**Background**

A contract laboratory tests soft fruit for growers and builds its own sampling cells round small robot arms. Jaws and suction cups bruise raspberries. It needs a two-finger electrohydraulic soft gripper that carries its high-voltage driver at the wrist.

**Goals**

- Pick fruit 20 to 40 mm across from open trays. The fingertips open to at least 80 mm and stand open without power.
- Press with at least 0.2 N per finger on a 20 mm berry, and never with more than 1 N.
- Hold 0.05 kg pinched between the fingertips, and 0.12 kg (0.06 kg per fingertip) where they reach under a larger item.
- Close both fingers in 0.2 s.
- Reach at least 65 mm below the body, to clear the tray walls.
- Let a technician change a damaged finger in 5 minutes with a screwdriver, without opening the electronics.
- Cost no more than EUR 1,500 to build.

**Constraints**

- Volume: 10 a year.
- Mass: 380 g at most. Length: 220 mm at most from the arm's flange face.
- Arm flange: ISO 9409-1-50-4-M6 (63 mm across, four M6 on a 50 mm circle, 31.5 mm pilot, 6 mm pin).
- Supply at the wrist: 5 V, 1 A, USB data and one wire that the stop switch grounds to permit motion. These five thin wires end in a plug 5.5 mm across.
- The fingers fall below 60 V within 0.5 s of a stop, and within 10 s of losing the supply.
- Surroundings: a dry laboratory at 15 to 30 °C, inside an interlocked guard.
- The maker is a small prototype workshop. It buys no hardened moulds, and one technician builds each gripper by hand.

# The design

## What a berry asks of the fingers

Pinching 0.05 kg takes 0.49 N of friction over two pads. With a friction coefficient of 1, which I assume for silicone on fruit, each pad must press with 0.25 N. That sets the drive, above the 0.2 N asked.

The pad's end is 81.5 mm below the start of the bend, so 0.25 N puts 20 N·mm on the root. An item of 0.12 kg hangs 0.59 N on each fingertip.

## Where the pouches go

| Choice | Taken | Rejected | Why it loses |
|---|---|---|---|
| Finger | Stack of oil pouches on a bending strip | Rigid 80 mm finger on a pin, pulled by a flat pouch pack | 40 mm of travel is 30°, or 5.2 mm on a 10 mm lever. At an assumed 10% contraction the pack is 52 mm long and fills the column that the sockets need. |
| Return | Elastic band | Second stack on the inner side | Each stack is 31 mm deep, so the strips would stand 62 mm further apart. |
| Driver | Board lying flat, box 28 mm high | Board on edge | The box becomes about 73 mm high and the gripper 240 mm long. |
| High voltage | One amplifier for both fingers | One each | 45 g more makes 385 g. It also doubles a costly part and asks 10 W of a 5 W supply. |

## Stroke from 22 pouches

Each finger is one zigzag of film with 22 pouches at 2.5 mm pitch, so 55 mm bends. Electrodes cover the half of each pouch next to the backbone. Voltage zips that half shut and drives the oil outward. The outer side grows and the finger curls in.

The swollen crowns sit about 21 mm from the backbone's mid-plane. The full swing of 74° asks each pouch to grow there by 1.29 rad × 21 / 22 = 1.2 mm.

On a berry, 20 N·mm / 21 mm is about 1 N on a crown of 6.5 × 16.4 mm, or 0.09 bar. With the band's pull on top I allow 0.16 bar. The ideal attraction at 7 kV across 30 µm of polyester is about 8 bar (permittivity 3.2). How much of it reaches the oil must be measured. I estimate 0.69 N at the pad wide open and 0.25 N on a 20 mm berry.

The backbone is 3 mm silicone, 30 mm wide. The film's edge is buried to 0.5 mm from its mid-plane, which leaves 2 mm unslotted. Besides the 0.59 N load it takes the reaction to the pouches' push, about 3 N at most. Together that is 3.6 / (30 × 2) = 0.06 MPa on average; tearing at the film's edges needs a cycling test.

## Opening without power

One band per finger runs 7 mm outside the backbone's mid-plane, on tabs of ten thin separators. In the open finger I estimate its pull at 0.6 N, which gives 4 N·mm. Bending the backbone from its cast shape takes about 1 N·mm. The rest, 3 N·mm, must lift the hanging finger and its oil. The oil alone, 12 g about 20 mm outside the root, takes 2.4 N·mm, so the silicone probably leaves no margin. A stronger band must be sized.

At the intended open angle the tips stand about 100 mm apart and reach 76 mm below the mounts.

## Keeping 7 kV in its place

Only the two films, 30 µm together, separate the poles: 7,000 / 30 = 233 V/µm. That is a hard duty for film, so a comparator cuts the amplifier at 7.2 kV. The film's life is still to be tested. The zigzag brings like faces together, so neighbouring pouches touch at equal voltage. The two electrode tracks cross the folds side by side, 2 mm apart. A dry leaf closes each end of the stack and lengthens the way through air to 13 mm.

One pouch is 10.5 × 21 mm of electrode, about 0.21 nF. Forty-four make 9.2 nF, or 64 µC at 7 kV. The amplifier's 0.5 mA delivers that in 0.13 s, and the bridge drains it as fast after a stop. With no supply, a 100 Mohm bleeder takes 0.92 s × ln(7,000/60) = 4.4 s to reach 60 V.

The bridge of four optocouplers is potted. A shunt reads the fingers' capacitance, which is the only position signal.

## Box, column and wrist

The 67 mm board lies in a 73 mm square box under a lid on four legs. A guard under the lid keeps the box shut when the gripper leaves the arm. Its split grommet grips the five wires, and a loop lies inside.

Each M6 flange screw pulls 3.3 kN, which would creep into printed plastic. Steel sleeves, 9 mm outside and 6.4 mm inside, carry it: 3,300 / 31.4 mm² = 105 MPa.

The column carries the fingers 43 mm apart, with six 4 mm sockets. Silicone leads, 3 mm thick, run from there to the fingers. Two jumpers link column and box. Screws near the electrodes are nylon. An M5 × 16 passes 3 mm of mount, 3 mm of backbone, 2.5 mm of wall and a 4.7 mm nut, with 2.8 mm to spare.

## Materials and processes for ten a year

| Piece | Material | Process and what it asks |
|---|---|---|
| Flange adapter, box, guard, column, cap, mounts | PETG | Filament printing, no tooling; most nuts sit in pockets or seats |
| Backbone | Silicone, Shore 30A | Cast in one pour round film, separators and fingertip |
| Fingertip | Silicone, Shore 60A | Moulded; a slide forms the hollow |
| Return band | TPE, Shore 40A | Moulded at its free length |
| Pouch strip | PET | Hot-tip welded, cut, creased, filled, closed |
| Electrodes | PET with carbon | Cut in one length, laid on as a dry transfer |
| Separators | PET, 0.1 mm | Laser cut |
| Contact strips | Copper, 0.3 mm | Laser cut and bent |
| Driver board | FR4 | Etched and soldered |

Amplifier, optocouplers, bleeder, sockets, plugs, terminals, lamps and fasteners are bought.

## Assembly and changing a finger

1. Weld, ink, fill and fold the strip. Cast the backbone round it.
2. Fit terminals and contact strips to the mount, add the finger and hook on the band.
3. Pot the bridge, fit board and sockets in the box, and close the guard.
4. Load the column's nuts and sockets, close the cap, and bolt on box and fingers.
5. Screw the adapter to the arm, pass the plug up through the lid and fit four M5 screws.

To change a finger, pull two plugs and undo two screws. Their nuts stay in the column.

## Check against the brief

| Target | Verdict |
|---|---|
| Fruit 20 to 40 mm | To be tested: the intended swing takes in both sizes, as the tips touch before it ends |
| Opens to 80 mm, open without power | To be tested: about 100 mm by geometry, but the band is probably too weak for that angle |
| 0.2 N on a 20 mm berry, 1 N at most | To be tested: 0.25 N and 0.69 N estimated |
| 0.05 kg pinched | To be tested: no margin at a friction coefficient of 1; below it the drive must press harder |
| 0.12 kg held from below | Missed on these estimates: the tips must hook under, as pad friction alone is too weak, but they meet at 25° inward. There each needs 0.59 / (sin 25° + cos 25°) = 0.44 N and has under 0.25 N. The fingertip needs a ledge |
| Closes in 0.2 s | To be tested: charging takes 0.13 s of it |
| Reach 65 mm | Met: 76 mm, fingers wide open |
| Finger change in 5 minutes | To be tested: two plugs, two screws |
| EUR 1,500 | Not costed, so parts and labour must be priced before release; one shared amplifier and printed housings serve it |
| 10 a year, no hardened moulds | Met: prints, simple silicone and TPE moulds |
| 380 g | To be tested: 340 g estimated |
| 220 mm | Met: 195 mm, fingers straight |
| ISO flange | Met: 63 mm disc, four M6 on 50 mm, 31.3 mm pilot, 5.8 mm pin |
| 5 V, 1 A, five wires | To be tested: 0.85 A for the amplifier and 0.1 A for two lit optocouplers leave 0.05 A for the controller and lamps, whose draw must be added up; the plug passes the lid's 10 mm hole |
| Below 60 V after a stop or supply loss | To be tested: 0.13 s and 4.4 s by calculation |
| Dry laboratory, guarded | Met only behind the guard, as electrodes and plugs are bare; 15 to 30 °C isn't shown until the closed box's heating is worked out |

I accept two more limits. The fingers share one voltage, so neither moves alone. The capacitance gives their combined position, not each one's.

design.py (build123d, millimetres) builds the pieces and their assembly, and ends with product, the parts list, where each made piece names the folder of its shop programs. Its other words: bodies: what moves as one, the first standing still; joins: how the copies of a body hold; joints: a tree, each at 0 in the pose drawn; loose: taken away before the rest moves; couples: gears, screws, belts and cables; cables: drawn only; order: each copy with the way it comes from, and how far; show: about six seconds of the product at work; stands: false if it is held, hung or bolted down; mounted: what a wall, door or bench holds; prop: only held or worked on; hosted: borne by the machine named in part_of; slings: cloth or cord fast to two bodies; bends: pressed aside as the other moves; part_of: the larger machine; yearly: how many are made in a year; spec: the ratings, loads, sizes and flows of such a product; drives: what moves each axis; tools: tool points with their payload. Part 1 of 2:

FILE: design.py
"""Two-finger electrohydraulic (HASEL) soft gripper with its high-voltage driver at the wrist."""

import functools
import math

from build123d import *


# Heights, from the arm's flange down
FLANGE_Z = 204
DISC_T, LEG_H, LID_T, BOX_H, COLUMN_H, CAP_T = 6, 18, 5, 28, 51, 2
LID_Z = FLANGE_Z - DISC_T - LEG_H - LID_T
BOX_Z = LID_Z - BOX_H
COLUMN_Z = BOX_Z - COLUMN_H
WALL = 2.5
PLAY = 0.2
LEAD_IN = 0.5
CLEAR = {2: 2.4, 3: 3.4, 5: 5.5}

# Bought fasteners: head diameter and height, slot; across flats and height
CHEESE = {2: (3.8, 1.3, 0.5), 3: (5.5, 2, 0.8), 5: (8.5, 3.3, 1.2)}
NUT = {2: (4, 1.6), 3: (5.5, 2.4), 5: (8, 4.7), 6: (10, 3.2)}
PITCH = {2: 0.4, 3: 0.5, 5: 0.8, 6: 0.75}

# Tool flange ISO 9409-1-50-4-M6
DISC_D, BOLT_CIRCLE = 63, 50
PILOT_D, PILOT_H = 31.5, 2.5
FLANGE_PIN_D, FLANGE_PIN_H, FLANGE_PIN_ANGLE = 6, 4, 45
LEG_TOP_W, LEG_R = 45, 1.5
WINDOW_TOP, WINDOW_FOOT = 25, 34
FLANGE_SCREW_L, HEAD_SEAT_D, HEAD_SEAT = 12, 10.6, 1  # 7 mm of thread in the arm's flange
LIMITER_D, LIMITER_BORE, LIMITER_GRIP = 9, 6.4, 0.05  # steel sleeves take the screws' 3.3 kN, at 105 MPa, off the plastic
KEY_HOLE_D = 7  # lets the hex key through the lid
GROMMET_AT, GROMMET_HOLE, GROMMET_BORE = (14, 0), 6, 2.5  # split; once the wrist plug has passed its hole it closes on the five wires and squeezes them
LEAD_HOLE_D = 10  # passes the wrist plug through the lid

# Driver box
BOX_W = 73
LUG_R, LUG_T = 4.5, 5
LUG_OUT = BOX_W / 2 + NUT[5][0] / 2 + PLAY
LUG_HOLE, NUT_PLAY, NUT_SEAT = 5.3, 0.1, 2.2  # a seat on the wall takes three flats of each nut, 4.25 from its axis at most
LUG_ALONG = BOX_W / 2 - LUG_R
FOOT_Y = 12.5
LID_LUGS = [(-LUG_OUT, -LUG_ALONG, 180), (-LUG_OUT, LUG_ALONG, 180), (LUG_ALONG, -LUG_OUT, -90), (LUG_ALONG, LUG_OUT, 90)]
FOOT_LUGS = [(sx * LUG_OUT, sy * FOOT_Y, 90 - 90 * sx) for sx in (1, -1) for sy in (-1, 1)]
TONGUE_L, TONGUE_W, TONGUE_H = 20, 1.2, 1.6
DOWEL_D, DOWEL_L, DOWEL_X = 3, 6, 29  # captive between two blind holes
POD_X, POD_R, POD_FRONT = 45, 8, -3
POD_Z = BOX_H - POD_R
REAR_SOCKET_X, REAR_SOCKET_Z = -22, 20.5
LAMP_D, LAMP_X, LAMP_Z = 5, (1.5, 11.5), 23
LAMP_SEAT = 5  # from the front face to the lamp's rim
GUARD_T, GUARD_WELL, GUARD_CORNER = 1.2, 2.4, (7.6, 4)  # the guard shuts the box under the lid, and stays on when the hand leaves the arm
GUARD_Z = LID_Z - GUARD_T

# Driver board and what stands on it
BOARD_W, BOARD_T, BOARD_HOLE_PITCH, BOARD_HOLE_D = 67, 1.6, 62, 2.2
BOARD_NOTCH = (20, 3.5)
BOSS_W, BOSS_H = 6, 3.5
BOARD_Z = BOX_Z + WALL + BOSS_H
BOARD_TOP = BOARD_Z + BOARD_T
AMPLIFIER, AMPLIFIER_AT = (57, 28.5, 12.7), (0, -3)
OPTO, OPTO_PITCH, BRIDGE_Y = (8, 8, 6.5), 14, 25
OPTO_SPAN, OPTO_LAMP_PINS, OPTO_LEAD = 10.5, (2.54, 10.5), 0.5  # between its high-voltage leads; pitch and reach of its lamp's leads
HV_PLUS_PAD, RED_PAD, BLACK_PAD = ((k * OPTO_PITCH, 22.5) for k in (0, 1, -1))
SOLDER_JOINT = (1.7, 1.7, 4)
BLEEDER, BLEEDER_PITCH, BLEEDER_Y = (25.4, 1.6, 5), 22.86, 31
BARRIER_W, BARRIER_L, BARRIER_Y, BRIDGE_SLOT_L = 1.2, 48, 17.5, 7.6  # slots that the potting fills, between the poles and toward the 5 V side
POTTING_W, POTTING_Y, POTTING_Z = BOARD_HOLE_PITCH - BOSS_W - 1, (12.5, 33.8), (-3.2, 8.6)  # it drops between the rear bosses; heights from the board's underside
OPTO_X = [OPTO_PITCH * (k - 1.5) for k in range(4)]
OPTO_WAYS = (1, 1, -1, -1)  # along x: the right two are turned over before their leads are bent
PH_PITCH, PH_DEPTH, PH_H, PH_PLUG_H = 2, 4.5, 6, 8  # JST PH
SUPPLY_WAYS, SUPPLY_AT = 5, (21, -22)
LAMP_WAYS, LAMP_PLUG_AT = 4, (6.5, -22)

# Column
COLUMN_W, FINGER_W = 43, 30
BAY_ANGLE = 29  # the socket bays are a slanted block on the column's diagonal
BAY_W, BAY_L = (abs(v) for v in tuple(Vector(COLUMN_W, -FINGER_W).rotate(Axis.Z, -BAY_ANGLE))[:2])
FEED_Z, RETURN_Z = 139.5, 110
REAR_FEED_Z = 123.5
SIDE_SOCKET_Y, SIDE_SOCKET_Z = 6, 135
EAR_AT, EAR_REACH, EAR_T = (-7.5, -17.5), (3.3, 2.5), 4.2
EAR_CHEEK = 1  # two cheeks take opposite flats of each nut
CAP_LIP_H, CAP_LIP_SPAN = 1.6, 20
TRAP_WALL = 1.6  # cheeks and back lip of the pockets that hold the nuts inside
PILOT_PEG_D, PILOT_PEG_H, PILOT_PEG_Y, PILOT_PEG_Z = 3, 1.5, 10, 14  # two pegs pass the backbone and set each mount square to 0.6 degrees
PILOT_SLOT = 0.6  # the mount takes one peg in a hole and the other in a slot, which gives so much each way along the line between them
PILOT_PEG_GRIP = 0.05  # the soft root holds on them while its screws go in

# 4 mm sockets and plugs
COLLAR_D, COLLAR_H, SOCKET_D, SOCKET_L, SOCKET_TAIL = 10, 3.2, 6, 13, 3
SOCKET_HOLE = SOCKET_D + 0.3
PIN_D, PIN_L, PLUG_AF, PLUG_BODY, SLEEVE_D, SLEEVE_L, PLUG_GAP = 4, 14, 5.5, 8.5, 4.4, 6, 1
PLUG_GRIP = 0.04  # what a plug is larger than its socket
PIN_CORE_D, PIN_LEAF_L, PIN_LEAF_ANGLE = 3.7, 10, 60  # four bowed leaves stand out from the pin, and give to some 10 N by hand
LEAD_D = 3
THIN_WIRE_D = 1.1
LINK_WIRE_D, LAMP_WIRE_D = 1.6, 0.9
WRIST_AT, WRIST_WAY, WRIST_D, WRIST_L = (59, 0, 254), (-4, 0, 3), 5.5, 16

# Finger mount, from its back face and its sole
MOUNT_Z, MOUNT_H, MOUNT_DEPTH, MOUNT_TOP = 92, 24, 28.5, 7
MOUNT_CURVE = (16.5, 11)
MOUNT_BACK, MOUNT_SOLE, MOUNT_SIDE, MOUNT_RIB, MOUNT_MIDDLE = 3, 1.2, 2.5, 1.8, 9.6
HEEL = (7, 4)
THRUST_PAD_W = 16  # the first pouch bears on it
FINGER_SCREW_Z = (9, 19)
TERMINAL_AT = (6.7, 16.7)
PEG_Z, PEG_D, PEG_HEAD_D, PEG_RECESS_D, PEG_RECESS = 2.4, 2, 2.8, 5.4, 1.2
RED_ANGLE, BLUE_ANGLE = 38, 28
TONGUE_T, TERMINAL_NECK, TERMINAL_L, TERMINAL_OFFSET = 0.8, 5, 16, 1
STRIP_T, STRIP_W, STRIP_R, STRIP_HEAD_D, STRIP_FOOT, STRIP_KNEE = 0.3, 2.5, 0.3, 6, 4, 6

# Backbone. Depths run outward from its middle plane.
BACKBONE_T, ROOT_PROUD, ROOT_FREE = 3, 1.5, 1.3
POUCHES, POUCH_PITCH = 22, 2.5
RIDGE_H, RIDGE_FOOT, RIDGE_TOP = 1.6, 2, 1.4
ROOT_LEAN, FINGER_BEND = -2.25, 15  # degrees inward while it holds the berry
OPEN, TIPS_MEET, FULL_STROKE = -44, 12.2, 30  # degrees at the fingertip: no voltage, empty grasp, free travel at 7 kV

# Pouch strip: two heat-sealed polyester films, 22 pouches a finger, in one length
FILM_T = 0.015
SKIRT_X, FILM_X, PORT_X = 0.5, 28, 31  # the skirt's straight edge is buried in the backbone from end to end
PORT_Y, PORT_W = (2, 6), 3  # where the filling edge widens; the port lies in the wide part
FOLD_Y, FOLD_R = 13.2, 0.75  # a fold is two quarter turns and a web, which widens outward with the finger's bow
END_LEAF_Y = 5  # a dry leaf is folded over each end, so that the way through air from pole to pole is 13 mm or more
WELD_X, WELD_W, WELD_R = (4, 26.5), 23, 2
OIL_X, OIL_RAMP = (14, WELD_X[1]), (2.3, 3.3)  # what the electrodes leave open while the berry is held
ZIP_ANGLE, ZIP_R, SHOULDER_R = 25, 0.1, 2  # the wedge in which each film leaves the zipped part
OIL_ML = 0.6  # 5 cSt silicone oil in each pouch; fully zipped, 0.57 lifts its neighbours to full stroke

# Electrodes: carbon ink straight on each face of the strip, unbroken from end to end, with only the two films between them
INK_T = 0.015
INK_MARGIN = 1  # inside the welds
ELECTRODE_X, ELECTRODE_W = (WELD_X[0] + INK_MARGIN, 15.5), WELD_W - 2 * INK_MARGIN
TRACK_GAP = 2  # the two tracks cross every weld and fold side by side, never face to face
OUTER_TRACK = (ELECTRODE_X[0], ELECTRODE_X[0] + STRIP_W)
INNER_TRACK = (OUTER_TRACK[1] + TRACK_GAP, 13.5)
RED_LAND, BLUE_LAND = OUTER_TRACK, (INNER_TRACK[1] - STRIP_W, INNER_TRACK[1])

# Separators and return band
SEPARATOR_T, SEPARATOR_X, SEPARATOR_Y = 0.1, 28.5, (-12, 14)
SEPARATOR_FOOT_Y = -13.9  # its foot seats in the bottom of a fold
TAB_NECK, TAB_HEAD, TAB_HEAD_L = 1.5, 3, 0.9
HOOKS = {-1: range(3, POUCHES, 4), 1: range(4, POUCHES, 4)}  # for each side, the pouches above each separator
BAND_X, BAND_Y, BAND_T, BAND_W, BAND_R = 7, 14.2, 1, 1.8, 1
EYE, EYE_HOLE = (3.5, 5), (1.5, 2.8)
END_EYE_D = 4
BAND_STRETCH, BAND_FREE_W = 1.25, 2.8  # cut short and wide, in Shore 40A: it pulls 0.6 N in the open finger and 1.3 N at full stroke

# Fingertip
TIP_L, TIP_DEPTH, TIP_END_W, TIP_END_T, TIP_LIP, TIP_WALL = 26.5, 30.5, 10, 2, 2, 2.2
TIP_CURVE = (13, -12)
TIP_NOTCH = (5.5, 4.5)
TIP_SKIN, TIP_END_R = 1, 0.7  # the backbone's silicone runs on under the fingertip, so that the gripping face has no seam
GRIP_RIBS, GRIP_PITCH, GRIP_R, GRIP_H = 4, 1.8, 0.6, 0.25
BAND_HOLE_Z, BAND_HOLE = -3.4, (2.2, 1.6)

# The berry: rings of (height, radius, count)
DRUPELET_R = 2.2
BERRY_RINGS = [(2.2, 3.9, 6), (5.4, 6.7, 11), (8.9, 8.2, 13), (12.5, 8.8, 14), (16.1, 9.3, 15), (19.5, 8.7, 14), (21.9, 5.9, 10)]

UP = (Align.CENTER, Align.CENTER, Align.MIN)
DOWN = (Align.CENTER, Align.CENTER, Align.MAX)
FACE_X = BACKBONE_T / 2
BACKBONE_X = COLUMN_W / 2 + FACE_X
SKIN_X = TIP_SKIN - FACE_X
POCKET_Y = FINGER_W / 2 - MOUNT_SIDE
TAB_Y = BAND_Y + BAND_T + PLAY
PLUG_END = COLLAR_H + PLUG_GAP + PLUG_BODY + SLEEVE_L
BEND_R = POUCHES * POUCH_PITCH / math.radians(FINGER_BEND)
FAN = POUCH_PITCH / 2 / BEND_R
CROWN_X = (OIL_X[0] + POUCH_PITCH / 2 / math.tan(math.radians(ZIP_ANGLE)) + SHOULDER_R / 2, OIL_X[1] - OIL_RAMP[0])
ZIP_X = OIL_X[0] - ZIP_R * math.tan(math.radians(ZIP_ANGLE / 2))
FOOT_END_Y = POCKET_Y - STRIP_T / 2 - STRIP_FOOT


# Places along a finger, from the backbone's middle plane at the mount's sole

def station(s):
    """The backbone's cross-section s pouches from the root; z points to the root."""
    return Pos(0, 0, -ROOT_FREE) * Rot(0, ROOT_LEAN, 0) * Pos(-BEND_R, 0, 0) * Rot(0, FINGER_BEND * s / POUCHES, 0) * Pos(BEND_R, 0, 0)


def spot(place, *point):
    return (place * Pos(*point)).position


def side_view(place, x, z=0):
    point = spot(place, x, 0, z)
    return point.X, point.Z


def toward(point, way, x_dir=None):
    return Location(Plane(origin=point, x_dir=x_dir, z_dir=way))


MOUNT_PLACE, TIP_PLACE = Pos(FACE_X, 0, 0), station(POUCHES)
LEAVES = [k + 0.5 for k in range(POUCHES)]
RED_CONTACT, BLUE_CONTACT = (1, LEAVES[0], RED_LAND), (-1, 0, BLUE_LAND)  # side, leaf and land
SEPARATORS = [station(s) * Rot(90 - 90 * side, 0, 0) for side, hooks in HOOKS.items() for s in hooks]
FINGERS = {"right": Pos(BACKBONE_X, 0, MOUNT_Z), "left": Rot(0, 0, 180) * Pos(BACKBONE_X, 0, MOUNT_Z)}


# Outlines that several pieces share

def lug_outline(lugs):
    with BuildSketch() as outline:
        for x, y, angle in lugs:
            with Locations(Location((x, y), angle)):
                Circle(LUG_R)
                Rectangle(LUG_R + 1, 2 * LUG_R, align=(Align.MAX, Align.CENTER))
    return outline.sketch


def column_outline(inset=0):
    with BuildSketch() as outline:
        Rectangle(COLUMN_W - 2 * inset, FINGER_W - 2 * inset)
        Rectangle(BAY_W - 2 * inset, BAY_L - 2 * inset, rotation=BAY_ANGLE)
    return outline.sketch


def ear_outline():
    with BuildSketch() as outline:
        with PolarLocations(0, 2):
            with Locations((EAR_AT[0] - EAR_REACH[0], EAR_AT[1] - EAR_REACH[1])):
                Rectangle(EAR_REACH[0] - EAR_AT[0], 3 * EAR_REACH[1], align=(Align.MIN, Align.MIN))
        add(column_outline(WALL), mode=Mode.SUBTRACT)
    return outline.sketch


def nut_slot(d, length):
    """A nut's hexagon, corners along x, and the way by which it slides in from x = length."""
    with BuildSketch() as outline:
        RegularPolygon(NUT[d][0] / 2 + PLAY, 6, major_radius=False)
        with Locations((length / 2, 0)):
            Rectangle(abs(length), NUT[d][0] + 2 * PLAY)
    return outline.sketch


def column_sockets():
    """Each socket's seat on the column's wall, z pointing out."""
    bay = lambda z: Rot(0, 0, BAY_ANGLE) * toward((0, -BAY_L / 2, z), (0, -1, 0), (0, 0, 1))
    side = toward((COLUMN_W / 2, SIDE_SOCKET_Y, SIDE_SOCKET_Z), (1, 0, 0), (0, 0, 1))
    turn = Rot(0, 0, 180)
    return {"feed": bay(FEED_Z), "right red": side, "left red": turn * side, "rear feed": turn * bay(REAR_FEED_Z), "right black": bay(RETURN_Z), "left black": turn * bay(RETURN_Z)}


SOCKETS = {
    "pod": toward((POD_X, POD_FRONT, BOX_Z + POD_Z), (0, -1, 0), (1, 0, 0)),
    "rear": toward((REAR_SOCKET_X, BOX_W / 2, BOX_Z + REAR_SOCKET_Z), (0, 1, 0), (1, 0, 0)),
    **column_sockets(),
}
RED_SOCKETS = ["pod", "feed", "right red", "left red"]
BLACK_SOCKETS = ["rear", "rear feed", "right black", "left black"]
NUT_WAYS = {name: -1 if seat.position.Z < REAR_FEED_Z else 1 for name, seat in column_sockets().items()}  # each nut slides in from the nearer end
FINGER_SEATS = [Rot(0, 0, turn) * toward((COLUMN_W / 2, 0, MOUNT_Z), (1, 0, 0), (0, 0, 1)) for turn in (0, 180)]


# Printed pieces

def make_flange_adapter():
    """Lid of the driver box, four legs and the disc that meets the arm."""
    disc_z = LID_T + LEG_H
    with BuildPart() as adapter:
        for turn in range(0, 360, 90):
            for z, window, width in ((LID_T, WINDOW_FOOT, BOX_W), (disc_z, WINDOW_TOP, LEG_TOP_W)):
                with BuildSketch(Plane.XY.offset(z).rotated((0, 0, turn))):
                    with Locations((window / 2, window / 2)):
                        RectangleRounded(*[(width - window) / 2] * 2, LEG_R, align=(Align.MIN, Align.MIN))
            loft(ruled=True)
        with BuildSketch():
            Rectangle(BOX_W, BOX_W)
            add(lug_outline(LID_LUGS))
            with Locations(*[lug[:2] for lug in LID_LUGS]):
                Circle(CLEAR[5] / 2, mode=Mode.SUBTRACT)
            with PolarLocations(BOLT_CIRCLE / 2, 4):
                Circle(KEY_HOLE_D / 2, mode=Mode.SUBTRACT)
            with Locations(GROMMET_AT):
                Circle(LEAD_HOLE_D / 2, mode=Mode.SUBTRACT)
        extrude(amount=LID_T)
        # Grooves for the box's tongues
        with BuildSketch():
            with PolarLocations(BOX_W / 2 - WALL + TONGUE_W / 2, 4):
                Rectangle(TONGUE_W + 2 * PLAY, TONGUE_L + 2 * PLAY)
        extrude(amount=TONGUE_H + 2 * PLAY, mode=Mode.SUBTRACT)
        with BuildSketch(Plane.XY.offset(disc_z)):
            Circle(DISC_D / 2)
            with PolarLocations(BOLT_CIRCLE / 2, 4):
                Circle(LIMITER_D / 2, mode=Mode.SUBTRACT)
        extrude(amount=DISC_T)
        chamfer(adapter.edges().group_by(Axis.Z)[-1].group_by(SortBy.RADIUS)[0], 0.3)
        with BuildSketch(Plane.XY.offset(disc_z)):
            with PolarLocations(BOLT_CIRCLE / 2, 4):
                Circle(HEAD_SEAT_D / 2)
        extrude(amount=HEAD_SEAT, mode=Mode.SUBTRACT)
        with Locations((0, 0, disc_z + DISC_T)):
            Cylinder((PILOT_D - PLAY) / 2, PILOT_H, align=UP)
            chamfer(adapter.edges().group_by(Axis.Z)[-1], LEAD_IN)
            with PolarLocations(BOLT_CIRCLE / 2, 1, FLANGE_PIN_ANGLE):
                Cylinder((FLANGE_PIN_D - PLAY) / 2, FLANGE_PIN_H, align=UP)
            chamfer(adapter.edges().group_by(Axis.Z)[-1], LEAD_IN)
    return adapter.part


def make_driver_box():
    room = BOX_W - 2 * WALL
    pod_plane = Plane.XZ.offset(-POD_FRONT)
    with BuildPart() as box:
        Box(BOX_W, BOX_W, BOX_H, align=UP)
        for lugs, z, nut_z in ((FOOT_LUGS, 0, LUG_T), (LID_LUGS, BOX_H - LUG_T, BOX_H - LUG_T - NUT[5][1])):
            with BuildSketch(Plane.XY.offset(z)):
                add(lug_outline(lugs))
                with Locations(*[lug[:2] for lug in lugs]):
                    Circle(LUG_HOLE / 2, mode=Mode.SUBTRACT)
            extrude(amount=LUG_T)
            with BuildSketch(Plane.XY.offset(nut_z)):
                with Locations(*[Location((x, y), angle) for x, y, angle in lugs]):
                    with Locations((BOX_W / 2 - LUG_OUT, 0)):
                        Rectangle(NUT_SEAT, 2 * LUG_R, align=(Align.MIN, Align.CENTER))
                    RegularPolygon(NUT[5][0] / 2 + NUT_PLAY, 6, major_radius=False, rotation=90, mode=Mode.SUBTRACT)
            extrude(amount=NUT[5][1])
        # Pod for the red output socket; its flats hold the socket's nut
        with BuildSketch(pod_plane):
            with Locations((POD_X - POD_R, POD_Z)):
                SlotCenterToCenter(2 * POD_R, 2 * POD_R)
        extrude(amount=POD_FRONT - BOX_W / 2)
        with BuildSketch(pod_plane.offset(-WALL)):
            with Locations((POD_X - POD_R, POD_Z)):
                SlotCenterToCenter(2 * POD_R, NUT[6][0] + 2 * PLAY)
            with Locations((POD_X, POD_Z)):
                RegularPolygon(NUT[6][0] / 2 + PLAY, 6, major_radius=False)
        extrude(amount=POD_FRONT - BOX_W / 2 + 2 * WALL, mode=Mode.SUBTRACT)
        with Locations((0, 0, WALL)):
            Box(room, room, BOX_H, align=UP, mode=Mode.SUBTRACT)
        with BuildSketch(Plane.XY.offset(BOX_H)):
            with PolarLocations((room + TONGUE_W) / 2, 4):
                Rectangle(TONGUE_W, TONGUE_L)
        extrude(amount=TONGUE_H)
        chamfer(box.edges().group_by(Axis.Z)[-1].group_by(SortBy.LENGTH)[0], LEAD_IN)
        # Bosses for the board and the dowels, seat for the lamps
        with BuildSketch(Plane.XY.offset(WALL)):
            with GridLocations(BOARD_HOLE_PITCH, BOARD_HOLE_PITCH, 2, 2):
                Rectangle(BOSS_W, BOSS_W)
        extrude(amount=BOSS_H)
        with BuildSketch(Plane.XY.offset(WALL)):
            with GridLocations(2 * DOWEL_X, 0, 2, 1):
                Circle(DOWEL_D)
        extrude(amount=BOSS_H - 1)
        with BuildSketch(Plane.XZ.offset(room / 2)):
            with Locations((sum(LAMP_X) / 2, LAMP_Z)):
                SlotCenterToCenter(LAMP_X[1] - LAMP_X[0], 2 * (BOX_H - GUARD_T - LAMP_Z))
        extrude(amount=WALL - LAMP_SEAT)
        with GridLocations(BOARD_HOLE_PITCH, BOARD_HOLE_PITCH, 2, 2):
            Cylinder(CLEAR[2] / 2, WALL + BOSS_H, align=UP, mode=Mode.SUBTRACT)
        with GridLocations(2 * DOWEL_X, 0, 2, 1):
            Cylinder((DOWEL_D + PLAY) / 2, DOWEL_L / 2 + 2 * PLAY, align=UP, mode=Mode.SUBTRACT)
        with BuildSketch(Plane.XZ.offset(BOX_W / 2)):
            with Locations(*[(x, LAMP_Z) for x in LAMP_X]):
                Circle((LAMP_D + PLAY) / 2)
        extrude(amount=-LAMP_SEAT, mode=Mode.SUBTRACT)
        with Locations(*[Pos(0, 0, -BOX_Z) * SOCKETS[name] for name in ("pod", "rear")]):
            Cylinder(SOCKET_HOLE / 2, WALL, align=DOWN, mode=Mode.SUBTRACT)
    return box.part


def make_guard():
    """Inner cover on four legs, which the board's screws clamp on the board"""
    width, leg = BOX_W - 2 * WALL - 2 * PLAY, BOX_W - 2 * WALL - 2 * PLAY - BOARD_HOLE_PITCH
    with BuildPart() as guard:
        Box(width, width, GUARD_T, align=DOWN)
        with PolarLocations(0, 4):
            with Locations((width / 2, width / 2)):
                corner = (Align.MAX, Align.MAX, Align.MAX)
                Box(leg, leg, LID_Z - BOARD_TOP, align=corner)
                Box(GUARD_CORNER[0], *GUARD_CORNER, align=corner)
                Box(leg - 0.4, leg - 0.4, GUARD_WELL, align=corner, mode=Mode.SUBTRACT)
        with GridLocations(BOARD_HOLE_PITCH, BOARD_HOLE_PITCH, 2, 2):
            Hole(CLEAR[2] / 2)
        with Locations(GROMMET_AT):
            Hole(GROMMET_HOLE / 2)
        chamfer(guard.faces().filter_by(Axis.Z).group_by(Axis.Z)[0].edges().filter_by(GeomType.LINE), 0.3)
    return guard.part


def make_column():
    """Hollow column with a slanted socket bay in front and behind, under its flange."""
    with BuildPart() as column:
        extrude(column_outline(), amount=COLUMN_H)
        with BuildSketch(Plane.XY.offset(COLUMN_H - LUG_T)):
            Rectangle(BOX_W, 2 * (FOOT_Y + LUG_R))
            add(lug_outline(FOOT_LUGS))
            with Locations(*[lug[:2] for lug in FOOT_LUGS]):
                Circle(CLEAR[5] / 2, mode=Mode.SUBTRACT)
        extrude(amount=LUG_T)
        extrude(column_outline(WALL), amount=COLUMN_H, mode=Mode.SUBTRACT)
        extrude(ear_outline(), amount=EAR_T + EAR_CHEEK)
        with PolarLocations(0, 2):
            with Locations(EAR_AT):
                Cylinder(CLEAR[2] / 2, EAR_T, align=UP, mode=Mode.SUBTRACT)
                with Locations((0, 0, EAR_T)):
                    Box(NUT[2][0] + 1.5 * NUT_PLAY, 2 * EAR_REACH[1], EAR_CHEEK, align=UP, mode=Mode.SUBTRACT)
        # Pockets for the sockets' nuts, in ribs that hang from the flange; a socket is screwed in by its collar,
        # with thread locker, before its wires are soldered on
        walls = {name: Plane(Pos(0, 0, -COLUMN_Z) * seat).offset(-WALL) for name, seat in column_sockets().items()}
        for name, wall in walls.items():
            with BuildSketch(wall):
                reach = NUT[6][0] * (0.8 if NUT_WAYS[name] > 0 else 0.4)
                with Locations((-reach, 0)):
                    Rectangle(COLUMN_H - wall.origin.Z + reach, NUT[6][0] + 2 * (PLAY + TRAP_WALL), align=(Align.MIN, Align.CENTER))
            extrude(amount=-NUT[6][1] - 2 * PLAY - TRAP_WALL)
        for name, wall in walls.items():
            length = COLUMN_H - wall.origin.Z if NUT_WAYS[name] > 0 else -NUT[6][0]
            with BuildSketch(wall):
                add(nut_slot(6, length))
            extrude(amount=-NUT[6][1] - 2 * PLAY, mode=Mode.SUBTRACT)
            with BuildSketch(wall):
                SlotCenterPoint((length / 2, 0), (0, 0), CLEAR[5] + 1.5)
            extrude(amount=-SOCKET_L / 2, mode=Mode.SUBTRACT)
        # Pockets for the fingers' nuts: the upper one drops on a seat, and the cap holds the lower one up
        depth, (lower, upper), sole = NUT[5][1] + 2 * PLAY + TRAP_WALL, FINGER_SCREW_Z, COLUMN_Z - MOUNT_Z
        for seat in FINGER_SEATS:
            face = Plane(Pos(0, 0, -COLUMN_Z) * seat)
            wall, top = face.offset(-WALL), upper + NUT[5][0] / 2
            with BuildSketch(Plane(wall.origin, wall.x_dir, wall.y_dir)):
                Polygon((sole, 0), (top + depth, 0), (top, depth), (sole, depth), align=None)
            extrude(amount=NUT[5][0] / 2 + PLAY + TRAP_WALL, both=True)
            with BuildSketch(wall):
                for z, length in ((lower, -MOUNT_H), (upper, 2 * depth)):
                    with Locations((z, 0)):
                        add(nut_slot(5, length))
            extrude(amount=TRAP_WALL - depth, mode=Mode.SUBTRACT)
            with BuildSketch(face):
                with Locations((lower, 0), (upper, 0)):
                    Circle(CLEAR[5] / 2)
            extrude(amount=-WALL - depth, mode=Mode.SUBTRACT)
            with Locations(face):
                with Locations(*[(PILOT_PEG_Z, side * PILOT_PEG_Y) for side in (1, -1)]):
                    Cylinder(PILOT_PEG_D / 2, BACKBONE_T + PILOT_PEG_H, align=UP)
        chamfer([edge for edge in column.edges().filter_by(GeomType.CIRCLE) if math.isclose(abs(edge.arc_center.X), COLUMN_W / 2 + BACKBONE_T + PILOT_PEG_H)], LEAD_IN)
        with Locations(*[Pos(0, 0, -COLUMN_Z) * seat for seat in column_sockets().values()]):
            Cylinder(SOCKET_HOLE / 2, WALL, align=DOWN, mode=Mode.SUBTRACT)
        with Locations(*[(x, 0, COLUMN_H) for x in (-DOWEL_X, DOWEL_X)]):
            Cylinder((DOWEL_D + PLAY) / 2, DOWEL_L / 2, align=DOWN, mode=Mode.SUBTRACT)
    return column.part


def make_column_cap():
    with BuildPart() as cap:
        with BuildSketch():
            add(column_outline())
            add(ear_outline())
            with PolarLocations(0, 2):
                with Locations(EAR_AT):
                    Circle(CLEAR[2] / 2, mode=Mode.SUBTRACT)
        extrude(amount=CAP_T)
        # Lips that find the two bays
        with BuildSketch(Plane.XY.offset(CAP_T)):
            add(column_outline(WALL + PLAY))
            add(column_outline(WALL + PLAY + TONGUE_W), mode=Mode.SUBTRACT)
            Rectangle(CAP_LIP_SPAN, BOX_W, mode=Mode.INTERSECT)
        extrude(amount=CAP_LIP_H)
        # Pads under the fingers' lower nuts
        with Locations((0, 0, CAP_T)):
            with GridLocations(COLUMN_W - 2 * (WALL + PLAY) - NUT[5][1], 0, 2, 1):
                Box(NUT[5][1] - PLAY, NUT[5][0] / 2, PLAY, align=UP)
    return cap.part


def make_finger_mount():
    """Ribbed wedge that clamps the backbone and backs the first pouch."""
    rib_y = MOUNT_MIDDLE / 2 + MOUNT_RIB
    with BuildPart() as mount:
        with BuildSketch(Plane.XZ):
            with BuildLine():
                Polyline((MOUNT_TOP, MOUNT_H), (0, MOUNT_H), (0, HEEL[1]), (HEEL[0], 0), (MOUNT_DEPTH, 0), (MOUNT_DEPTH, MOUNT_SOLE))
                ThreePointArc((MOUNT_DEPTH, MOUNT_SOLE), MOUNT_CURVE, (MOUNT_TOP, MOUNT_H))
            make_face()
        extrude(amount=FINGER_W / 2, both=True)
        for y0, y1 in ((-POCKET_Y, -rib_y), (-MOUNT_MIDDLE / 2, MOUNT_MIDDLE / 2), (rib_y, POCKET_Y)):
            with BuildSketch(Plane.XZ.offset(-y1)):
                Polygon((MOUNT_BACK, HEEL[1]), (HEEL[0] + 1, MOUNT_SOLE), (MOUNT_DEPTH, MOUNT_SOLE), (MOUNT_DEPTH, MOUNT_H), (MOUNT_BACK, MOUNT_H), align=None)
            extrude(amount=y1 - y0, mode=Mode.SUBTRACT)
        with BuildSketch(Plane.XZ):
            (x0, z0), (x1, z1) = (side_view(MOUNT_PLACE.inverse() * station(0), x, FILM_T) for x in CROWN_X)
            Polygon((x0, 0), (x0, z0), (x1, z1), (x1 - 2 * z1, 0), align=None)
        extrude(amount=THRUST_PAD_W / 2, both=True)
        # Hole and slot for the column's pegs
        with BuildSketch(Plane.YZ):
            with Locations((-PILOT_PEG_Y, PILOT_PEG_Z)):
                Circle((PILOT_PEG_D + PLAY) / 2)
            with Locations((PILOT_PEG_Y, PILOT_PEG_Z)):
                SlotCenterToCenter(2 * PILOT_SLOT, PILOT_PEG_D + PLAY)
        extrude(amount=PILOT_PEG_H + 0.3, mode=Mode.SUBTRACT)
        chamfer([edge for mouth in mount.faces().sort_by(Axis.X)[0].inner_wires() for edge in mouth.edges()], 0.3)
        with BuildSketch(Plane.YZ):
            with Locations(*[(0, z) for z in FINGER_SCREW_Z]):
                Circle(CLEAR[5] / 2)
        extrude(amount=MOUNT_BACK, mode=Mode.SUBTRACT)
        for side, _, land in (RED_CONTACT, BLUE_CONTACT):
            with Locations(toward((TERMINAL_AT[0], side * FINGER_W / 2, TERMINAL_AT[1]), (0, side, 0))):
                Cylinder(CLEAR[3] / 2, MOUNT_SIDE, align=DOWN, mode=Mode.SUBTRACT)
            with Locations(toward((BAND_X - FACE_X, side * (FINGER_W / 2 - PEG_RECESS), PEG_Z), (0, side, 0))):
                Cylinder(PEG_RECESS_D / 2, PEG_RECESS, align=UP, mode=Mode.SUBTRACT)
                neck = TAB_Y - FINGER_W / 2 + PEG_RECESS
                Cylinder(PEG_D / 2, neck, align=UP)
                with Locations((0, 0, neck)):
                    Cone(PEG_HEAD_D / 2, PEG_D / 2, TAB_HEAD_L, align=UP)
            # Pad that keeps the terminal's nut from turning
            with Locations((MOUNT_BACK, side * (rib_y + NUT[3][1] / 2 + 1), TERMINAL_AT[1])):
                Box(TERMINAL_AT[0] - MOUNT_BACK - NUT[3][0] / 2 - PLAY, NUT[3][1] + 2, NUT[3][0], align=(Align.MIN, Align.CENTER, Align.CENTER))
            # Window for the contact strip
            with Locations((sum(land) / 2 - FACE_X, side * (POCKET_Y + rib_y) / 2, 0)):
                Box(STRIP_W + 1, POCKET_Y - rib_y, HEEL[1] + 1, align=UP, mode=Mode.SUBTRACT)
    return mount.part


# Silicone pieces: backbone Shore 30A, fingertip Shore 60A

def tip_taper():
    with BuildSketch(Plane.YZ) as outline:
        Polygon((-FINGER_W / 2, 0), (-TIP_END_W / 2, -TIP_L), (TIP_END_W / 2, -TIP_L), (FINGER_W / 2, 0), align=None)
    return outline.sketch


def make_backbone():
    """One casting from the clamped root to under the fingertip; a ridge climbs the skirt of each pouch, and four fine ribs cross the pad."""
    top, wedge_x = MOUNT_H + ROOT_PROUD, FACE_X + RIDGE_H
    inside, outside = ([side_view(station(s), x) for s in (0, POUCHES / 2, POUCHES)] for x in (-FACE_X, FACE_X))
    with BuildPart() as tail:
        with BuildSketch(Plane.XZ):
            Polygon((-FACE_X, 0), (-FACE_X, -TIP_L), (SKIN_X, -TIP_L), (SKIN_X, -TIP_NOTCH[1]), (FACE_X, -TIP_NOTCH[1]), (FACE_X, 0), align=None)
            fillet(vertices().group_by(Axis.Y)[0].sort_by(Axis.X)[0], TIP_END_R)
            with Locations(*[(GRIP_R - GRIP_H - FACE_X, (n + 1) * GRIP_PITCH - TIP_L) for n in range(GRIP_RIBS)]):
                Circle(GRIP_R)
        extrude(amount=FINGER_W / 2, both=True)
        extrude(tip_taper(), amount=BACKBONE_T, both=True, mode=Mode.INTERSECT)
    with BuildPart() as backbone:
        with BuildSketch(Plane.XZ):
            with BuildLine():
                Polyline(outside[0], side_view(station(0), wedge_x), (wedge_x, HEEL[1] * (1 - RIDGE_H / HEEL[0])), (FACE_X, HEEL[1]), (FACE_X, top), (-FACE_X, top), (-FACE_X, 0), inside[0])
                ThreePointArc(*inside)
                Line(inside[-1], outside[-1])
                ThreePointArc(*outside)
            make_face()
            ridge = [(FACE_X - PLAY, -RIDGE_FOOT / 2), (wedge_x, -RIDGE_TOP / 2), (wedge_x, RIDGE_TOP / 2), (FACE_X - PLAY, RIDGE_FOOT / 2)]
            for s in LEAVES:
                Polygon(*[side_view(station(s), x, z) for x, z in ridge], align=None)
        extrude(amount=FINGER_W / 2, both=True)
        with Locations(TIP_PLACE):
            add(tail.part)
        with BuildSketch(Plane.YZ):
            with Locations(*[(0, z) for z in FINGER_SCREW_Z]):
                Circle(CLEAR[5] / 2)
            with Locations(*[(side * PILOT_PEG_Y, PILOT_PEG_Z) for side in (1, -1)]):
                Circle((PILOT_PEG_D - PILOT_PEG_GRIP) / 2)
        extrude(amount=BACKBONE_T, both=True, mode=Mode.SUBTRACT)
        add(strip_skirt(), mode=Mode.SUBTRACT)
        with Locations(*SEPARATORS):
            add(make_separator(), mode=Mode.SUBTRACT)
    return backbone.part


def tip_half_width(z):
    return FINGER_W / 2 + (FINGER_W - TIP_END_W) / 2 * z / TIP_L


def tip_pocket_outline():
    with BuildSketch(Plane.YZ.offset(FACE_X + 1)) as outline:
        edge = [(tip_half_width(z) - TIP_WALL, z) for z in (TIP_WALL - TIP_L, -TIP_NOTCH[1] - 1)]
        Polygon(*edge, *[(-y, z) for y, z in edge[::-1]], align=None)
    with BuildSketch(Plane.YZ.offset(TIP_NOTCH[0])) as upper:
        edge = [(tip_half_width(z) - TIP_WALL, z) for z in (-TIP_NOTCH[1] - 1, -TIP_WALL)]
        Polygon(*edge, *[(-y, z) for y, z in edge[::-1]], align=None)
    return outline.sketch + upper.sketch


def make_fingertip():
    """Hollow wedge; its flat side is set in the backbone and backs the gripping pad."""
    with BuildPart() as tip:
        with BuildSketch(Plane.XZ):
            with BuildLine():
                Polyline((TIP_DEPTH, -TIP_LIP), (TIP_DEPTH, 0), (TIP_NOTCH[0], 0), (FACE_X, -TIP_NOTCH[1]), (SKIN_X, -TIP_NOTCH[1]), (SKIN_X, -TIP_L), (TIP_END_T - FACE_X, -TIP_L))
                ThreePointArc((TIP_END_T - FACE_X, -TIP_L), TIP_CURVE, (TIP_DEPTH, -TIP_LIP))
            make_face()
            fillet(vertices().group_by(Axis.Y)[0].sort_by(Axis.X)[-1], TIP_END_R)
        extrude(amount=FINGER_W / 2, both=True)
        extrude(tip_taper(), amount=TIP_DEPTH, both=True, mode=Mode.INTERSECT)
        extrude(tip_pocket_outline(), amount=TIP_DEPTH, dir=(1, 0, 0), mode=Mode.SUBTRACT)
        # The band passes through both walls, and lies in a groove on its way there
        with Locations((BAND_X, 0, BAND_HOLE_Z)):
            Box(BAND_HOLE[0], FINGER_W, BAND_HOLE[1], mode=Mode.SUBTRACT)
            with GridLocations(0, FINGER_W, 1, 2):
                Box(BAND_HOLE[0], FINGER_W - 2 * (BAND_Y - BAND_R), -BAND_HOLE_Z, align=UP, mode=Mode.SUBTRACT)
    return tip.part


# Pouch strip and its electrodes, folded back and forth. The strip's red face is uppermost on the first pouch.

def pillow(base):
    """A pouch's oil, its halves on the planes z = base and -base, pressed flat by its neighbours: the electrodes have zipped the rest shut."""
    height, slope = POUCH_PITCH / 2 - FILM_T - INK_T - 0.005, math.tan(math.radians(ZIP_ANGLE))
    shoulder, crown = [(x, base + height + FAN * x) for x in ((height + slope * OIL_X[0]) / (slope - FAN), CROWN_X[1])]
    with BuildPart() as oil:
        with BuildSketch(Plane.XZ):
            with BuildLine():
                FilletPolyline((OIL_X[0], base), shoulder, crown, radius=SHOULDER_R)
                TangentArc(crown, (OIL_X[1], base), tangent=(1, FAN))
                Line(*[(x, base) for x in OIL_X])
            make_face()
        extrude(amount=WELD_W / 2, both=True)
        with BuildSketch(Plane.YZ):
            top, flat = crown[1] + 0.1, WELD_W / 2 - OIL_RAMP[1]
            with BuildLine():
                for side in (1, -1):
                    TangentArc((side * flat, top), (side * WELD_W / 2, base), tangent=(side, 0))
                Line((-flat, top), (flat, top))
                Line((-WELD_W / 2, base), (WELD_W / 2, base))
            make_face()
        extrude(amount=PORT_X, mode=Mode.INTERSECT)
        mirror(about=Plane.XY)
    return oil.part


def band_outline(depth, y0, y1):
    """A straight length of film or track."""
    with BuildSketch() as outline:
        with Locations((depth[0], y0)):
            Rectangle(depth[1] - depth[0], y1 - y0, align=(Align.MIN, Align.MIN))
    return outline.sketch


def leaf_outline():
    with BuildSketch() as outline:
        Polygon((SKIRT_X, -FOLD_Y), (FILM_X, -FOLD_Y), (FILM_X, PORT_Y[0]), (PORT_X, PORT_Y[1]), (PORT_X, FOLD_Y), (SKIRT_X, FOLD_Y), align=None)
    return outline.sketch


def electrode_outline(track, open_end):
    """One pouch's electrode and its track to both folds, or with an open end to one."""
    with BuildSketch() as outline:
        with Locations((sum(ELECTRODE_X) / 2, 0)):
            RectangleRounded(ELECTRODE_X[1] - ELECTRODE_X[0], ELECTRODE_W, WELD_R - INK_MARGIN)
        add(band_outline(track, 0 if open_end else -FOLD_Y, FOLD_Y))
    return outline.sketch


def flat_layer(outline, faces):
    with BuildPart() as layer:
        with BuildSketch(Plane.XY.offset(faces[0])):
            add(outline)
        extrude(amount=faces[1] - faces[0])
    return layer.part


def fold_side(s):
    """The side of the fold that follows the leaf at s."""
    return 1 if s % 2 == 0.5 else -1


def fold_radius(s0, s1):
    return (s1 - s0) * FOLD_R


def fold(s0, s1, depth, faces, radius=None):
    """Half a turn from the leaf at s0, where the layer lies between faces, to the leaf at s1."""
    side, radius, lift, thickness = fold_side(s0), radius or fold_radius(s0, s1), sum(faces) / 2, abs(faces[1] - faces[0])
    with BuildPart() as turn:
        for s, way in ((s0, 1), (s1, -1)):
            pivot = Plane(station(s) * Pos(0, side * FOLD_Y, -way * radius))
            with BuildSketch(Plane(station(s) * Pos(sum(depth) / 2, side * FOLD_Y, way * lift) * Rot(90, 0, 0))):
                Rectangle(depth[1] - depth[0], thickness)
            revolve(axis=Axis(pivot.origin, pivot.x_dir * -side * way), revolution_arc=90)
        with BuildSketch(Plane.XZ.offset(-side * (FOLD_Y + radius + lift))):
            Polygon(*[side_view(station(s0), x, -radius) for x in depth[::-1]], *[side_view(station(s1), x, radius) for x in depth], align=None)
        extrude(amount=thickness / 2, both=True)
    return turn.part


def folded_film(leaf, edges):
    """The leaves, a dry one at each end, and the folds; edges: how deep the film reaches on each side."""
    faces, stops = (-FILM_T, FILM_T), [0, *LEAVES, POUCHES]
    end_leaf = flat_layer(band_outline((SKIRT_X, edges[-1]), -FOLD_Y, END_LEAF_Y), faces)
    with BuildPart() as film:
        add([*[station(s) * leaf for s in LEAVES], *[station(s) * end_leaf for s in (0, POUCHES)],
             *[fold(s0, s1, (SKIRT_X, edges[fold_side(s0)]), faces) for s0, s1 in zip(stops, stops[1:])]])
    return film.part


@functools.cache
def strip_skirt():
    """The strip's edge, round which the backbone is cast."""
    edge = ELECTRODE_X[0]
    return folded_film(flat_layer(band_outline((SKIRT_X, edge), -FOLD_Y, FOLD_Y), (-FILM_T, FILM_T)), {-1: edge, 1: edge})


def make_pouch_strip():
    """Two films, welded flat round 22 closed pouches and drawn as one piece"""
    with BuildPart() as leaf:
        extrude(leaf_outline(), amount=FILM_T, both=True)
        add(pillow(FILM_T))
        add(pillow(0), mode=Mode.SUBTRACT)
    return folded_film(leaf.part, {-1: FILM_X, 1: PORT_X})


def ink_faces(way):
    return way * FILM_T, way * (FILM_T + INK_T)


@functools.cache
def ink_leaf(track, way, open_end):
    """The ink on the upper (way = 1) or lower face of one leaf; its outer edge rises with the film where that is not yet zipped."""
    faces, outline = ink_faces(way), electrode_outline(track, open_end)
    pivot, allowance = Axis((ZIP_X, 0, sum(faces) / 2 + way * ZIP_R), (0, -way, 0)), ZIP_R * math.radians(ZIP_ANGLE)
    edge = outline & band_outline((ZIP_X + allowance, FILM_X), -FOLD_Y, FOLD_Y)
    with BuildPart() as ink:
        add(flat_layer(outline & band_outline((0, ZIP_X), -FOLD_Y, FOLD_Y), faces))
        revolve(ink.faces().sort_by(Axis.X)[-1], axis=pivot, revolution_arc=ZIP_ANGLE)
        add((Pos(-allowance, 0, 0) * flat_layer(edge, faces)).rotate(pivot, ZIP_ANGLE))
    return ink.part


def electrode(track, way, open_ends):
    """way: the face of the first leaf that it lies on; open_ends: the leaves at which its track stops."""
    ways = [way * fold_side(s) for s in LEAVES]
    with BuildPart() as ink:
        add([*[station(s) * ink_leaf(track, w, s in open_ends) for s, w in zip(LEAVES, ways)],
             *[fold(s, s + 1, track, ink_faces(w)) for s, w in zip(LEAVES[:-1], ways)]])
    return ink.part


def make_outer_electrode():
    """The red pole. Its contact lies on the first pouch."""
    return electrode(OUTER_TRACK, 1, (LEAVES[0], LEAVES[-1]))


def make_inner_electrode():
    """The blue pole. Its track runs on round the first fold, to its contact on top of the dry leaf."""
    with BuildPart() as ink:
        add(electrode(INNER_TRACK, -1, (LEAVES[-1],)))
        add(fold(0, LEAVES[0], INNER_TRACK, ink_faces(1)))
        add(station(0) * flat_layer(band_outline(INNER_TRACK, -FOLD_Y, -FOOT_END_Y), ink_faces(1)))
    return ink.part


def separator_outline():
    y0, y1 = SEPARATOR_Y
    with BuildSketch() as outline:
        with Locations((SKIRT_X, y0)):
            RectangleRounded(SEPARATOR_X - SKIRT_X, y1 - y0, 0.8, align=(Align.MIN, Align.MIN))
        add(band_outline((SKIRT_X, ELECTRODE_X[0]), SEPARATOR_FOOT_Y, 0))
        with Locations((BAND_X, y1)):
            Rectangle(TAB_NECK, TAB_Y - y1, align=(Align.CENTER, Align.MIN))
        with Locations((BAND_X, TAB_Y)):
            RectangleRounded(TAB_HEAD, TAB_HEAD_L, 0.3, align=(Align.CENTER, Align.MIN))
    return outline.sketch


def make_separator():
    with BuildPart() as separator:
        extrude(separator_outline(), amount=SEPARATOR_T / 2, both=True)
    return separator.part


BAND_TURN = TIP_PLACE * Pos(BAND_X, 0, BAND_HOLE_Z + BAND_T / 2 + BAND_R)


def band_run(side):
    """Peg, five tabs and the turn into the fingertip on one side, as (x, z) from that turn."""
    places = [Pos(BAND_X, 0, PEG_Z), *[station(s) * Pos(BAND_X, 0, 0) for s in (*HOOKS[side], POUCHES)], BAND_TURN]
    return [side_view(BAND_TURN.inverse() * place, 0) for place in places]


def band_side_outline(run, width):
    with BuildSketch() as outline:
        for a, b in zip(run, run[1:]):
            Polygon((a[0] - width / 2, a[1]), (b[0] - width / 2, b[1]), (b[0] + width / 2, b[1]), (a[0] + width / 2, a[1]), align=None)
        with Locations(run[0]):
            Circle(END_EYE_D / 2)
            Circle(PEG_D / 2, mode=Mode.SUBTRACT)
        for above, eye, below in zip(run, run[1:-2], run[2:]):
            with Locations(Location(eye, math.degrees(math.atan2(above[1] - below[1], above[0] - below[0])))):
                SlotOverall(EYE[1], EYE[0])
                SlotOverall(EYE_HOLE[1], EYE_HOLE[0], mode=Mode.SUBTRACT)
    return outline.sketch


def make_return_band(stretch=1, width=BAND_W):
    """One band with twelve eyelets: down one side, through the fingertip and up the other."""
    with BuildPart() as band:
        with BuildSketch(Plane.YZ):
            with Locations((0, BAND_R + BAND_T)):
                RectangleRounded(2 * (BAND_Y + BAND_T), 4 * (BAND_R + BAND_T), BAND_R + BAND_T)
                RectangleRounded(2 * BAND_Y, 4 * BAND_R + 2 * BAND_T, BAND_R, mode=Mode.SUBTRACT)
            Rectangle(2 * FINGER_W, FINGER_W, align=(Align.CENTER, Align.MIN), mode=Mode.SUBTRACT)
        extrude(amount=BAND_W / 2, both=True)
        for side in (1, -1):
            with BuildSketch(Plane.XZ.offset(-side * (BAND_Y + BAND_T / 2))):
                add(band_side_outline([(x, z / stretch) for x, z in band_run(side)], width))
            extrude(amount=BAND_T / 2, both=True)
    return band.part


# Contact strips, from the terminal screws down to the electrodes, one at each side of the finger

def strip_eye(s):
    """The terminal screw, seen from the leaf at s."""
    return side_view(station(s).inverse() * MOUNT_PLACE, *TERMINAL_AT)


def strip_outline(s, land, end):
    """A strip's face: eye at the terminal screw, shank down to its land on the ink, ending at z = end."""
    (x0, x1), (eye_x, eye_z), knee = land, strip_eye(s), STRIP_KNEE + s * POUCH_PITCH
    with BuildSketch() as outline:
        Polygon((x0, end), (x1, end), (x1, knee), (eye_x + STRIP_W / 2, eye_z), (eye_x - STRIP_W / 2, eye_z), (x0, knee), align=None)
        with Locations((eye_x, eye_z)):
            Circle(STRIP_HEAD_D / 2)
            Circle(CLEAR[3] / 2, mode=Mode.SUBTRACT)
    return outline.sketch


def strip_path(side):
    """Down the pocket's wall, and in over the ink."""
    y, z = POCKET_Y - STRIP_T / 2, FILM_T + INK_T + STRIP_T / 2
    return [(side * y, MOUNT_H), (side * y, z), (side * FOOT_END_Y, z)]

def contact_strip(side, s, land):
    """Its foot lies flat on the leaf at s, which is its origin."""
    with BuildPart() as strip:
        with BuildSketch(Plane.YZ):
            with BuildLine():
                FilletPolyline(*strip_path(side), radius=STRIP_R + STRIP_T / 2)
            trace(line_width=STRIP_T)
        extrude(amount=MOUNT_DEPTH, dir=(1, 0, 0))
        with BuildSketch(Plane.XZ):
            add(strip_outline(s, land, -STRIP_T))
        extrude(amount=FINGER_W, both=True, mode=Mode.INTERSECT)
    return strip.part


def make_red_contact_strip():
    return contact_strip(*RED_CONTACT)


def make_blue_contact_strip():
    return contact_strip(*BLUE_CONTACT)


def board_outline():
    with BuildSketch() as outline:
        Rectangle(BOARD_W, BOARD_W)
        with Locations((sum(LAMP_X) / 2, -BOARD_W / 2)):
            Rectangle(BOARD_NOTCH[0], 2 * BOARD_NOTCH[1], mode=Mode.SUBTRACT)
        fillet(outline.vertices(), 1)
        with Locations((0, BARRIER_Y)):
            SlotOverall(BARRIER_L, BARRIER_W, mode=Mode.SUBTRACT)
        with Locations(*[(x, BRIDGE_Y) for x in OPTO_X]):
            SlotOverall(BRIDGE_SLOT_L, BARRIER_W, rotation=90, mode=Mode.SUBTRACT)
    return outline.sketch


def make_driver_board():
    with BuildPart() as board:
        extrude(board_outline(), amount=BOARD_T)
        with GridLocations(BOARD_HOLE_PITCH, BOARD_HOLE_PITCH, 2, 2):
            Hole(BOARD_HOLE_D / 2)
    return board.part


# Bought parts; pins that go through the board are left off

def make_nylon_screw(d, length):
    """Slotted cheese-head screw, ISO 1207."""
    head_d, head_h, slot = CHEESE[d]
    with BuildPart() as screw:
        Cylinder(head_d / 2, head_h, align=UP)
        fillet(screw.edges().sort_by(Axis.Z)[-1], head_h / 4)
        Cylinder(d / 2, length, align=DOWN)
        chamfer(screw.edges().sort_by(Axis.Z)[0], d / 10)
        with Locations((0, 0, head_h)):
            Box(head_d, slot, 0.4 * head_h, align=DOWN, mode=Mode.SUBTRACT)
    return screw.part


def make_nut(d):
    flats, height = NUT[d]
    with BuildPart() as nut:
        with BuildSketch():
            RegularPolygon(flats / 2, 6, major_radius=False)
        extrude(amount=height)
        with BuildSketch(Plane.XZ):
            rim, drop = 0.6 * flats, 0.06 * flats
            Polygon((d / 2, 0), (flats / 2, 0), (rim, drop), (rim, height - drop), (flats / 2, height), (d / 2, height), align=None)
        revolve(axis=Axis.Z, mode=Mode.INTERSECT)
    return nut.part


def make_flange_screw():
    """Low-head cap screw DIN 7984 M6."""
    with BuildPart() as screw:
        Cylinder(5, 4, align=UP)
        chamfer(screw.edges().sort_by(Axis.Z)[-1], 0.5)
        Cylinder(3, FLANGE_SCREW_L, align=DOWN)
        chamfer(screw.edges().sort_by(Axis.Z)[0], 0.6)
        with BuildSketch(Plane.XY.offset(4)):
            RegularPolygon(2, 6, major_radius=False)
        extrude(amount=-3, mode=Mode.SUBTRACT)
    return screw.part


def make_limiter():
    """Split compression limiter, which springs into its hole."""
    with BuildPart() as limiter:
        Cylinder((LIMITER_D + LIMITER_GRIP) / 2, DISC_T - HEAD_SEAT, align=UP)
        chamfer(limiter.edges().filter_by(GeomType.CIRCLE), 0.2)
        Hole(LIMITER_BORE / 2)
        Box(LIMITER_D, 0.4, DISC_T, align=(Align.MIN, Align.CENTER, Align.MIN), mode=Mode.SUBTRACT)
    return limiter.part


def make_dowel():
    with BuildPart() as dowel:
        Cylinder(DOWEL_D / 2, DOWEL_L, align=UP)
        chamfer(dowel.edges().filter_by(GeomType.CIRCLE), DOWEL_D / 10)
    return dowel.part


def make_socket():
    """4 mm panel socket with an insulating collar and a solder tail."""
    with BuildPart() as socket:
        Cylinder(COLLAR_D / 2, COLLAR_H, align=UP)
        fillet(socket.edges().sort_by(Axis.Z)[-1], 0.6)
        Cylinder(SOCKET_D / 2, SOCKET_L, align=DOWN)
        Cylinder(1, SOCKET_L + SOCKET_TAIL, align=DOWN)
        with Locations((0, 0, COLLAR_H)):
            CounterBoreHole(PIN_D / 2, 3, 1, PIN_L + 1)
    return socket.part


def make_banana_plug():
    """Bare 4 mm spring plug; a side screw grips the lead."""
    with BuildPart() as plug:
        with BuildSketch():
            RegularPolygon(PLUG_AF / 2, 6, major_radius=False)
        extrude(amount=PLUG_BODY)
        with BuildSketch(Plane.XZ):
            flat, rim = PLUG_AF / 2 - 0.2, 0.6 * PLUG_AF
            Polygon((0, 0), (flat, 0), (rim, rim - flat), (rim, PLUG_BODY - rim + flat), (flat, PLUG_BODY), (0, PLUG_BODY), align=None)
        revolve(axis=Axis.Z, mode=Mode.INTERSECT)
        Cylinder(SLEEVE_D / 2, PLUG_BODY + SLEEVE_L, align=UP)
        Cylinder(PIN_CORE_D / 2, PIN_L + PLUG_GAP, align=DOWN)
        fillet(plug.edges().sort_by(Axis.Z)[0], 1.5)
        for turn in range(0, 360, 90):
            with BuildSketch(Plane.XZ.rotated((0, 0, turn))):
                with Locations((PIN_CORE_D / 2 - PLAY, -PLUG_GAP - PIN_L / 2)):
                    Ellipse((PIN_D + PLUG_GRIP - PIN_CORE_D) / 2 + PLAY, PIN_LEAF_L / 2)
            revolve(axis=Axis.Z, revolution_arc=PIN_LEAF_ANGLE)
        with Locations((0, 0, PLUG_BODY + SLEEVE_L)):
            Hole(LEAD_D / 2 + 0.1, SLEEVE_L)
        with Locations(toward((0, PLUG_AF / 2, PLUG_BODY / 2), (0, 1, 0))):
            Cylinder(1.5, 1.2, align=UP)
            with Locations((0, 0, 1.2)):
                Box(3, 0.5, 0.6, align=DOWN, mode=Mode.SUBTRACT)
    return plug.part


def make_terminal():
    """Insulated M3 ring terminal: tongue on z = 0, sleeve along x."""
    with BuildPart() as terminal:
        with BuildSketch():
            Circle(2.75)
            Rectangle(TERMINAL_NECK + 1, 3.2, align=(Align.MIN, Align.CENTER))
            Circle(1.6, mode=Mode.SUBTRACT)
        extrude(amount=TONGUE_T)
        with BuildSketch(Plane.XZ):
            with Locations((0, TERMINAL_OFFSET)):
                Polygon((TERMINAL_NECK, 0), (TERMINAL_NECK + 4, 0), (TERMINAL_NECK + 6, 1.6), (TERMINAL_L, 1.6), (TERMINAL_L, 2.8), (TERMINAL_NECK + 6, 2.8), (TERMINAL_NECK + 4.5, 2.1), (TERMINAL_NECK, 2.1), align=None)
        revolve(axis=Axis((0, 0, TERMINAL_OFFSET), (1, 0, 0)))
        # The crimp's dents
        with Locations(*[(TERMINAL_NECK + 2.4, 0, TERMINAL_OFFSET + side * 3.3) for side in (1, -1)]):
            Sphere(1.9, mode=Mode.SUBTRACT)
    return terminal.part


def make_lamp():
    with BuildPart() as lamp:
        Cylinder(LAMP_D / 2, 8.6, align=UP)
        fillet(lamp.edges().sort_by(Axis.Z)[-1], 2.45)
        Cylinder(2.9, 1, align=UP)
        with GridLocations(2.5, 0, 2, 1):
            Box(0.5, 0.5, 4, align=DOWN)
    return lamp.part


def make_amplifier():
    with BuildPart() as amplifier:
        Box(*AMPLIFIER, align=UP)
        fillet(amplifier.edges().filter_by(Axis.Z), 1)
    return amplifier.part


def make_optocoupler():
    """A high-voltage photodiode with a lead at each end; its lamp's leads are bent well clear of them. All four leave at half height, so it stands on either face."""
    pitch, reach = OPTO_LAMP_PINS
    with BuildPart() as opto:
        Box(*OPTO, align=UP)
        fillet(opto.edges().filter_by(Axis.Z), 1)
        with Locations((0, 0, OPTO[2] / 2)):
            Box(OPTO_SPAN + OPTO_LEAD, OPTO_LEAD, OPTO_LEAD)
            with GridLocations(pitch, 0, 2, 1):
                Box(OPTO_LEAD, reach + OPTO_LEAD / 2, OPTO_LEAD, align=(Align.CENTER, Align.MAX, Align.CENTER))
        with Locations(*[(side * x / 2, y) for side in (1, -1) for x, y in ((OPTO_SPAN, 0), (pitch, -reach))]):
            Box(OPTO_LEAD, OPTO_LEAD, OPTO[2] / 2, align=UP)
    return opto.part


def make_bleeder():
    with BuildPart() as bleeder:
        Box(*BLEEDER, align=UP)
    return bleeder.part


BLEEDER_PLACE = Pos(BLEEDER_PITCH / 2, BLEEDER_Y, 0)


def make_potting():
    """Resin, poured under vacuum in a frame round the bridge: it covers all high-voltage copper by 2 mm or more"""
    with BuildPart() as potting:
        with Locations((0, sum(POTTING_Y) / 2, sum(POTTING_Z) / 2)):
            Box(POTTING_W, POTTING_Y[1] - POTTING_Y[0], POTTING_Z[1] - POTTING_Z[0])
        add(make_driver_board(), mode=Mode.SUBTRACT)
        with Locations((0, 0, BOARD_T)):
            with Locations(*[(x, BRIDGE_Y) for x in OPTO_X]):
                add(make_optocoupler(), mode=Mode.SUBTRACT)
            with Locations(BLEEDER_PLACE):
                add(make_bleeder(), mode=Mode.SUBTRACT)
            with Locations(HV_PLUS_PAD, RED_PAD, BLACK_PAD):
                Cylinder(LINK_WIRE_D / 2, POTTING_Z[1], align=UP, mode=Mode.SUBTRACT)
                with Locations((0, 0, -BOARD_T / 2)):
                    Box(*SOLDER_JOINT, mode=Mode.SUBTRACT)
    return potting.part


def make_wrist_connector():
    """Five-way plug at the arm's wrist, in its shrink sleeve; the wires enter at z = 0."""
    with BuildPart() as connector:
        Cylinder(WRIST_D / 2 - 0.5, WRIST_L / 2, align=UP)
        with Locations((0, 0, WRIST_L / 2)):
            Cylinder(WRIST_D / 2, WRIST_L / 2, align=UP)
        chamfer(connector.edges().filter_by(GeomType.CIRCLE).group_by(SortBy.RADIUS)[-1], 0.4)
    return connector.part


def make_header(ways):
    with BuildPart() as header:
        Box(PH_PITCH * ways + 1.9, PH_DEPTH, PH_H, align=UP)
        with Locations((0, 0, PH_H)):
            Box(PH_PITCH * ways + 0.8, PH_DEPTH - 1.1, PH_H - 1.5, align=DOWN, mode=Mode.SUBTRACT)
            with Locations((0, PH_DEPTH / 2)):
                Box(PH_PITCH, PH_DEPTH, PH_H - 1.5, align=DOWN, mode=Mode.SUBTRACT)
    return header.part


def make_housing(ways):
    """Keyed plug for a header, as it sits in it."""
    with BuildPart() as housing:
        with Locations((0, 0, 1.5)):
            Box(PH_PITCH * ways + 0.8 + PLUG_GRIP, PH_DEPTH - 1.1, PH_H - 1.5, align=UP)
            Box(PH_PITCH, PH_DEPTH / 2, PH_H - 1.5, align=(Align.CENTER, Align.MIN, Align.MIN))
        with Locations((0, 0, PH_H)):
            Box(PH_PITCH * ways + 1.9, PH_DEPTH, PH_PLUG_H - PH_H, align=UP)
    return housing.part


def make_grommet():
    with BuildPart() as grommet:
        with BuildSketch(Plane.XZ):
            bore, waist, rim = GROMMET_BORE / 2, GROMMET_HOLE / 2, GROMMET_HOLE / 2 + 1.5
            Polygon((bore, -1.5), (rim, -1.5), (rim, 0), (waist, 0), (waist, GUARD_T), (rim, GUARD_T), (rim, GUARD_T + 1.5), (bore, GUARD_T + 1.5), align=None)
        revolve(axis=Axis.Z)
    return grommet.part
